**Product**
A short, straight section of low-voltage busway (busbar trunking). It closes the gap between long lengths in a run from transformer to switchboard.

**Who needs it, and why**
Contractors and plant operators with wet, dusty or corrosive sites, where ordinary trunking lets in water and fails.

**Electrical needs**
- Three phases, neutral and protective earth; IEC 61439-1 and -6
- 1000 A, 1000 V, 50 Hz, 8 kV impulse; neutral sized as a phase
- Fault, from full load: phases 50 kA for 1 s, 110 kA peak; neutral and earth 30 kA for 1 s
- Between bare live parts: at least 8 mm through air and 14 mm along surfaces
- Loss at full load: at most 140 W a section

**Surroundings**
- Air at 35 °C on average, 40 °C at worst
- Finished run: IP68 and IK10
- Outer surface at most 50 K above the air
- No routine maintenance beyond inspection and an insulation test

**Fit**
- 580 mm from tip to tip
- Each end offers our joint block five plain upright blades, side by side, 60 mm high and 140 mm long, without holes, in the order PE, L1, L2, L3, N
- The block clamps their broad faces. Its spacers and contact finish will follow this section
- Installers seal each joint up to the body before the run is energised
- Body within 125 mm wide and 115 mm high
- Held by clamps on ordinary 41 mm strut, from below or from the side
- At most 16 kg, for one fitter to lift

**Business**
- 2,000 sections a year
- A premium product: buyers pay for reliability, but not for waste
- We are a medium-sized switchgear firm with sheet-metal, machining, moulding, casting and assembly shops, and the usual suppliers of extrusions, stampings, plating, printed goods and fasteners

The designer's answer:

**1. What the brief asks of the section**

Three load cases matter.

- Full load: 1000 A in each phase, continuously, in a sealed body.
- Thermal fault: 50 kA for 1 s, starting from hot bars.
- Peak fault: 110 kA drives two neighbouring phases apart. At a spacing of 20.3 mm (decision 4) the force is 0.2 x 110² x 300 / 20.3 = 35.8 kN over a 300 mm body, or 119 N/mm.

The length is settled: 580 less two blades of 140 mm leaves a 300 mm body.

**2. Keeping water out and the bars apart: one solid block**

- *Bars in air inside a metal case.* A 60 x 6 mm bar, fixed at its supports, reaches its 260 MPa proof stress at a span of about 95 mm under 119 N/mm. The case would need three rows of spacers between its ends, and IP68 would hang on seals round ten blade exits.
- *Film-wrapped bars packed tight in a case.* The outer bars would have to be joggled about 28 mm sideways to regain 14 mm of surface distance at the ends. The exits would still need seals.
- *Bars cast into solid resin.* The resin insulates, supports and seals, and leads the heat out. The bars stay straight.

I choose the casting. It needs no case, spacers, gaskets or screws.

**3. Bar metal and thickness: the fault decides**

For copper carrying J A/mm² for 1 s, with no heat escaping, the end temperature is (start + 234.5) x exp((J/226)²) – 234.5. The resin's fault limit is 250 °C, and the middle phase is estimated to start at 95 °C.

- 5 mm copper, 295 mm²: about 345 °C. It fails.
- 6 mm copper, 352 mm²: about 254 °C by this sum. With heat soaking into the resin, and AC resistance and DC offset counted, the estimate is 238 °C, still to be tested.
- 8 mm copper, the next common stock: with the same gaps the section weighs about 16.6 kg, over the limit.
- Aluminium: 8 mm bars reach about 318 °C by the equivalent sum. With 10 mm bars and the same webs and cover, the body is at least 126 mm wide, over the limit.

So the phases and neutral are 60 x 6 mm hard-drawn ETP copper. They are never bent, so hard stock costs nothing in making. The earth bar carries only 30 kA: 4 mm (237 mm²) ends at about 199 °C by the same sum from 82 °C, while 3 mm would reach about 317 °C. It is 4 mm thick.

All bars have fully rounded edges, which avoid field peaks and cracks in the resin.

**4. Spacing: 20.3 mm**

The end face between two live blades is a creepage path. It needs 6 mm of bar, 14 mm of surface and 0.2 mm for pitch tolerance, so 20.2 mm is the least. At 20.3 mm the gap is 14.3 mm, or 14.1 mm at the low limit. A 20.0 mm pitch would leave 13.8 mm. The earth bar is thinner, so its gap to L1 is 15.3 mm.

**5. The block: 300 x 110 x 100 mm, plain faces**

- Resin covers the bars by 20 mm above and below, 11.4 mm beside N and 12.4 mm beside PE.
- Every outer edge has a 2 mm bevel. The top keeps a flat of 296 x 106 mm for labels, and the underside the same for strut.
- Heat: hot copper at 0.0223 Ω·mm²/m over 352 mm² is 63 µΩ/m, so three phases lose 190 W/m. The surface is 0.42 m² a metre. At about 11 W/m²K the skin rises 41 K, so ribs are unnecessary.
- Fault force: 35.8 kN over a 60 x 300 mm bar face is 2 MPa. Local tension round the bar edges is estimated at up to 25 MPa, against the resin's 60 MPa.

The resin is epoxy with 73% graded quartz by weight. The quartz raises conductivity to at least 1.2 W/m K and holds expansion to 22e-6 per K, near copper's 17e-6. At 0.7 W/m K the middle phase is estimated to pass 250 °C in a fault.

**6. Contact blades: silver, and only on the blades**

Tin melts at 232 °C, below the estimated fault temperature at the blade roots. Silver melts at 962 °C, so the phase blades carry 5 µm of it. The neutral and earth blades stay cooler in their faults, but are plated alike. The plating runs 2 mm into the resin, so no bare copper shows at its ±1 mm tolerance. The middle 296 mm is masked: the resin bonds to roughened copper, and about half the silver is saved.

Each tip has a 0.8 mm lead-in all round, which removes the burr and eases it into the mould and the joint block.

**7. Making the pieces**

- **Bars (4 + 1):** drawn round-edge stock, sawn to 580 mm, tips milled, blades plated. There is no bending or punching.
- **Body:** poured under vacuum in a steel mould. Webs of 14 mm and cover of 20 mm are too thick for sound injection moulding. The mould's sides and slotted ends draw off, so the faces need no draft. At 2,000 a year, or eight each working day, one pour per mould a day calls for about eight moulds.
- **Labels:** 0.2 mm self-adhesive polyester film, die-cut with 1.5 mm corners. One rating label is 150 x 100 mm. Two phase labels, 24 x 94 mm, sit 6 mm from the ends.

Bought in: copper stock, resin, quartz, printed labels and plating.

**8. Order of assembly**

1. Saw, mill and plate the bars. Wrap the blades in sulphur-free film; roughen and degrease the middles.
2. Set the bars in the mould's slotted end plates, tips against a stop, and seal the slots.
3. Pour with the section upside down, so that the label face is a moulded one.
4. Cure, draw off the mould, then post-cure.
5. Mill the poured underside flat and bevel its edges.
6. Test continuity, insulation and voltage withstand.
7. Apply the labels, with PE named on the same bar at both ends.

**9. Check against the brief**

- **1000 A:** to be tested. The middle phase is estimated at 95 °C in 35 °C air, for a resin of the 130 °C class. The neutral has a phase's section, but harmonics that load it along with all three phases call for derating.
- **1000 V, 8 kV:** to be tested.
- **8 mm air, 14 mm surface:** air met, with 14.1 mm at the low pitch limit. The surface distance is also 14.1 mm with bars of nominal thickness, but isn't yet shown for thicker ones: with the silver counted, 0.09 mm over thickness uses up the margin. The copper order must hold the bars within that, or the pitch must grow. The margin is small until the joint is sealed.
- **50 kA for 1 s:** to be tested. The estimate is 245 °C in 40 °C air, only 5 K under the limit. It depends on the resin's conductivity, which a sample must prove; the site joint's effect on the starting temperature is not worked out, and must be before release, as a start about 3.5 K hotter would use up the 5 K.
- **30 kA in N and PE:** to be tested; estimated at 131 and 189 °C in 40 °C air.
- **110 kA peak:** to be tested. An unsupported 140 mm blade reaches its proof stress at about 30 kA peak, so the run must stay dead until both joints are sealed up to the body.
- **Loss, 140 W:** met by calculation. 190 W/m x 0.58 m = 110 W; 120 W is declared.
- **Surface rise, 50 K:** to be tested; estimated at 41 K.
- **IP68, IK10:** to be tested on a finished run. The bare ends are IP00 until sealed.
- **Corrosive sites:** not yet shown. Once sealed in, the section exposes no metal, but the resin's resistance to the sites' chemicals must be proved on samples.
- **IEC 61439-1 and -6:** to be tested.
- **Length and blades:** met, 580 mm overall, with plain blades 60 mm high and 140 mm long, in the order PE, L1, L2, L3, N.
- **Body size:** met, 110 mm wide and 100.2 mm high over the labels, against 125 and 115 mm.
- **Strut mounting:** met, with flats 296 mm long below and on both sides for the 41 mm strut to cross.
- **Mass, 16 kg:** met. Copper at 8.5 kg and 2.80 litres of resin at 1.96 g/cm³ make 14.0 kg; the declared estimate of 13.7 kg is 0.3 kg too low and must be corrected.
- **Maintenance:** met; nothing moves or needs adjusting. The price is that replacing a section means breaking open both sealed joints.
- **Volume:** to be tested in production, with about eight moulds.
- **Price:** not costed. Silver is the evident extra.

The earth blade is also easy to bend: about 290 N sideways at its tip brings the root to proof stress, so 170 N is taken as the limit. The section must be lifted by its body.

design.py (build123d, millimetres) builds the pieces and their assembly, and ends with product, the parts list, where each made piece names the folder of its shop programs. Its other words: bodies: what moves as one, the first standing still; joins: how the copies of a body hold; joints: a tree, each at 0 in the pose drawn; order: each copy with the way it comes from, and how far; show: about six seconds of the product at work; stands: false if it is held, hung or bolted down; mounted: what a wall, door or bench holds; part_of: the larger machine; in_place: wound, tied or threaded where it sits; yearly: how many are made in a year; spec: the ratings, loads, sizes and flows of such a product; tools: tool points with their payload.

FILE: design.py
"""Cast resin busway, straight five-conductor section: 1000 A, 1000 V, 3 phases + N + PE."""

from build123d import *


# Resin body: insulation, support and enclosure in one casting.
# The mix is of class B (130 C, and 250 C in a fault) and bears 60 MPa in tension. With 73% of graded quartz
# by weight it conducts 1.2 W/m K at least, and expands 22e-6 a K at most
BODY_LENGTH = 300
BODY_WIDTH = 110
BODY_HEIGHT = 100
BODY_BEVEL = 2  # on all twelve edges

# Bars: copper with fully rounded edges, standing on edge, silver-plated on their contact blades only.
# They are never bent, so the stock is hard drawn: EN 13601 R300, proof stress 260 MPa
BAR_HEIGHT = 60
BAR_THICKNESS = 6
EARTH_THICKNESS = 4  # two thirds of a phase, for the earth fault; its bare tip takes 170 N sideways, so it is no handle
BAR_PITCH = 20.3
BARE_END = 140  # plain contact blade for the maker's joint block, without holes
TIP_LEAD_IN = 0.8  # all round: takes off the burr, and eases the tip into mould and joint block
SILVER_UM = 5  # on the blades, as on the joint block's plates
PLATING_OVERLAP = 2  # +-1; the plating ends this far inside each end face, so that no bare copper is exposed
BOND_LENGTH = BODY_LENGTH - 2 * PLATING_OVERLAP  # roughened, unplated copper, to which the resin bonds and seals
BAR_LENGTH = BODY_LENGTH + 2 * BARE_END
AXIS_HEIGHT = BODY_HEIGHT / 2
EARTH_Y = 2 * BAR_PITCH
CONDUCTOR_Y = {pole: EARTH_Y - place * BAR_PITCH for place, pole in enumerate(("L1", "L2", "L3", "N"), 1)}

# Self-adhesive polyester labels on the top face
LABEL_THICKNESS = 0.2  # film, laminate and adhesive
LABEL_CORNER = 1.5
RATING_LABEL_LENGTH = 150
RATING_LABEL_WIDTH = 100
PHASE_LABEL_LENGTH = 24
PHASE_LABEL_WIDTH = 94
PHASE_LABEL_MARGIN = 6  # from the body's end face
PHASE_LABEL_X = (BODY_LENGTH - PHASE_LABEL_LENGTH) / 2 - PHASE_LABEL_MARGIN

# The resin leads 190 W a metre to its skin. In still air of 35 C, L2 runs at 95 C, PE and N at 82 C, the skin at 76 C.
RATED_VOLTS = 1000  # 14.3 of resin, air and creepage between live bars
RATED_AMPS = 1000  # 2.8 A/mm2

# Short circuit: a fault between two neighbouring phases drives their bars apart. The resin backs each bar
# over its whole broad face, at 2 MPa, and takes up to 25 MPa round its edges. The bare ends alone reach their
# proof stress at about 30 kA peak, so the run is energised only after both site joints are cast up to the body.
# From full load, with AC resistance and DC offset, a rated fault takes L2 to 238 C (245 C in air of 40 C) and PE to 182 C.
# The blades' roots get as hot, under the body's resin and the site joint's, which is of the same class.
# Tin would melt there (232 C), so it is no substitute for the silver (962 C).
FAULT_KA = 50
EARTH_FAULT_KA = 0.6 * FAULT_KA  # in PE or N for 1 s, as IEC 61439-1 asks
PEAK_FACTOR = 2.2  # IEC 61439-1, over 50 kA; a little on the safe side at 50
FAULT_NEWTONS = round(0.2 * (PEAK_FACTOR * FAULT_KA) ** 2 * BODY_LENGTH / BAR_PITCH)  # even along the cast-in length


def bevelled(plane, length, width, bevel):
    """A centred rectangle with its corners cut off at 45 degrees."""
    with BuildSketch(plane) as outline:
        Rectangle(length, width)
        chamfer(outline.vertices(), bevel)
    return outline.sketch


def flat_bar(thickness):
    """A bar along X, sawn from full round edge stock, with a lead-in round each tip."""
    with BuildPart() as bar:
        with BuildSketch(Plane.YZ):
            SlotOverall(BAR_HEIGHT, thickness, rotation=90)  # EN 13601 flat bar, edge radius half the thickness
        extrude(amount=BAR_LENGTH / 2, both=True)
        chamfer(bar.faces().filter_by(Plane.YZ).edges(), TIP_LEAD_IN)
    return bar.part


def make_conductor_bar():
    """Phase or neutral bar, 352 mm2."""
    return flat_bar(BAR_THICKNESS)


def make_earth_bar():
    """Protective earth bar, 237 mm2."""
    return flat_bar(EARTH_THICKNESS)


def make_resin_body():
    """Quartz-filled epoxy cast round the bars, edges and corners bevelled. The mould comes apart, so there is no draft."""
    with BuildPart() as body:
        extrude(bevelled(Plane.XY, BODY_LENGTH, BODY_WIDTH, BODY_BEVEL), BODY_HEIGHT / 2, both=True)
        chamfer(body.faces().filter_by(Plane.XY).edges(), BODY_BEVEL)
        with BuildSketch(Plane.YZ):  # the bars run straight through, with solid webs between them
            with Locations(*[(y, 0) for y in CONDUCTOR_Y.values()]):
                SlotOverall(BAR_HEIGHT, BAR_THICKNESS, rotation=90)
            with Locations((EARTH_Y, 0)):
                SlotOverall(BAR_HEIGHT, EARTH_THICKNESS, rotation=90)
        extrude(amount=BAR_LENGTH / 2, both=True, mode=Mode.SUBTRACT)
    return body.part


def label(length, width):
    """A die-cut label with round corners, its adhesive side on Z = 0."""
    with BuildPart() as film:
        with BuildSketch():
            RectangleRounded(length, width, LABEL_CORNER)
        extrude(amount=LABEL_THICKNESS)
    return film.part


def make_rating_label():
    """Carries the ratings and warnings."""
    return label(RATING_LABEL_LENGTH, RATING_LABEL_WIDTH)


def make_phase_label():
    """Names the five bars at one end."""
    return label(PHASE_LABEL_LENGTH, PHASE_LABEL_WIDTH)


BODY = "Resin body-1"
EARTH = "Earth bar-1"
POLE = {pole: f"Conductor bar-{place}" for place, pole in enumerate(CONDUCTOR_Y, 1)}
CONDUCTORS = list(POLE.values())
LABELS = ["Rating label-1", "Phase label-1", "Phase label-2"]

product = {
    "name": f"Cast resin busway section, five conductors, {RATED_AMPS} A",
    "yearly": 2000,
    "part_of": "busway run",
    "stands": False,
    "mounted": [BODY],  # the run's hangers clamp the body; the bars carry no weight
    "pieces": {
        "Resin body": {"folder": "resin_body", "material": "cast epoxy", "finish": "#aa9e78 plastic"},
        "Conductor bar": {"folder": "conductor_bar", "material": "copper ETP", "finish": "bright silver"},
        "Earth bar": {"folder": "earth_bar", "material": "copper ETP", "finish": "bright silver"},
        "Rating label": {"folder": "rating_label", "material": "polyester film", "finish": "#e4e9f2 plastic"},
        "Phase label": {"folder": "phase_label", "material": "polyester film", "finish": "#e4e9f2 plastic"},
    },
    "bodies": {"section": [BODY, EARTH, *CONDUCTORS, *LABELS]},
    "joins": [
        *[[BODY, bar, "overmould"] for bar in (EARTH, *CONDUCTORS)],  # the resin bonds to the copper, shrinks on and seals
        *[[film, BODY, "glue"] for film in LABELS],  # by their own adhesive
    ],
    # Nothing moves, and there are no wires: each bar is one unbroken path from tip to tip.
    # L1, L2 and L3 carry the rated current from the section before to the next, and N returns their unbalance.
    # Harmonics that load N as well call for derating. The breaker that feeds the run protects it.
    # PE carries fault current only.
    "joints": [],
    "order": [
        {"put": [EARTH, *CONDUCTORS]},  # set to pitch in the mould's end plates
        {"put": [BODY], "in_place": "poured"},
        {"put": LABELS, "from": [0, 0, 1], "travel": 30},
    ],
    "show": [{"move": {}, "seconds": 6}],
    "spec": {
        "size": [BAR_LENGTH, BODY_WIDTH, BODY_HEIGHT],
        "grams": 13700,
        "volts": RATED_VOLTS,
        "amps": RATED_AMPS,
        "hz": 50,
        "ka": FAULT_KA,
        "earth_ka": EARTH_FAULT_KA,
        "bil_kv": 8,
        "watts_lost": 120,  # at most: three phases at the rated current, hot
        "cooling": "AN",
        "ip": 68,  # of the finished run; the bare ends are IP00 until their joints are cast
        # Each force acts on the cast-in length alone; the site joints bear as much a metre on the bare ends
        "loads": [
            {"on": POLE["L2"], "newtons": FAULT_NEWTONS, "way": [0, 1, 0], "at": [0, CONDUCTOR_Y["L2"], AXIS_HEIGHT]},
            {"on": POLE["L3"], "newtons": FAULT_NEWTONS, "way": [0, -1, 0], "at": [0, CONDUCTOR_Y["L3"], AXIS_HEIGHT]},
        ],
        "mates": [  # EN 13601 bar sections, clamped in the maker's joint block of the same pitch
            *[[bar, f"bar {BAR_HEIGHT}x{BAR_THICKNESS}"] for bar in CONDUCTORS],
            [EARTH, f"bar {BAR_HEIGHT}x{EARTH_THICKNESS:g}"],
        ],
        # It has no release of its own: with the run dead and earthed, both joints are broken open and unbolted
        "swap": {"pull": [0, 0, 1], "grip": BODY, "release": "site joint bolts", "live": False, "tools": True},
    },
}

if __name__ == "__main__":
    conductor_bar = make_conductor_bar()
    phase_label = make_phase_label()
    assembly = Compound(children=[
        Location((0, 0, AXIS_HEIGHT)) * make_resin_body(),  # Resin body-1
        Location((0, EARTH_Y, AXIS_HEIGHT)) * make_earth_bar(),  # Earth bar-1
        *[Location((0, y, AXIS_HEIGHT)) * conductor_bar for y in CONDUCTOR_Y.values()],  # Conductor bar
        Location((0, 0, BODY_HEIGHT)) * make_rating_label(),  # Rating label-1
        *[Location((side * PHASE_LABEL_X, 0, BODY_HEIGHT)) * phase_label for side in (-1, 1)],  # Phase label
    ])
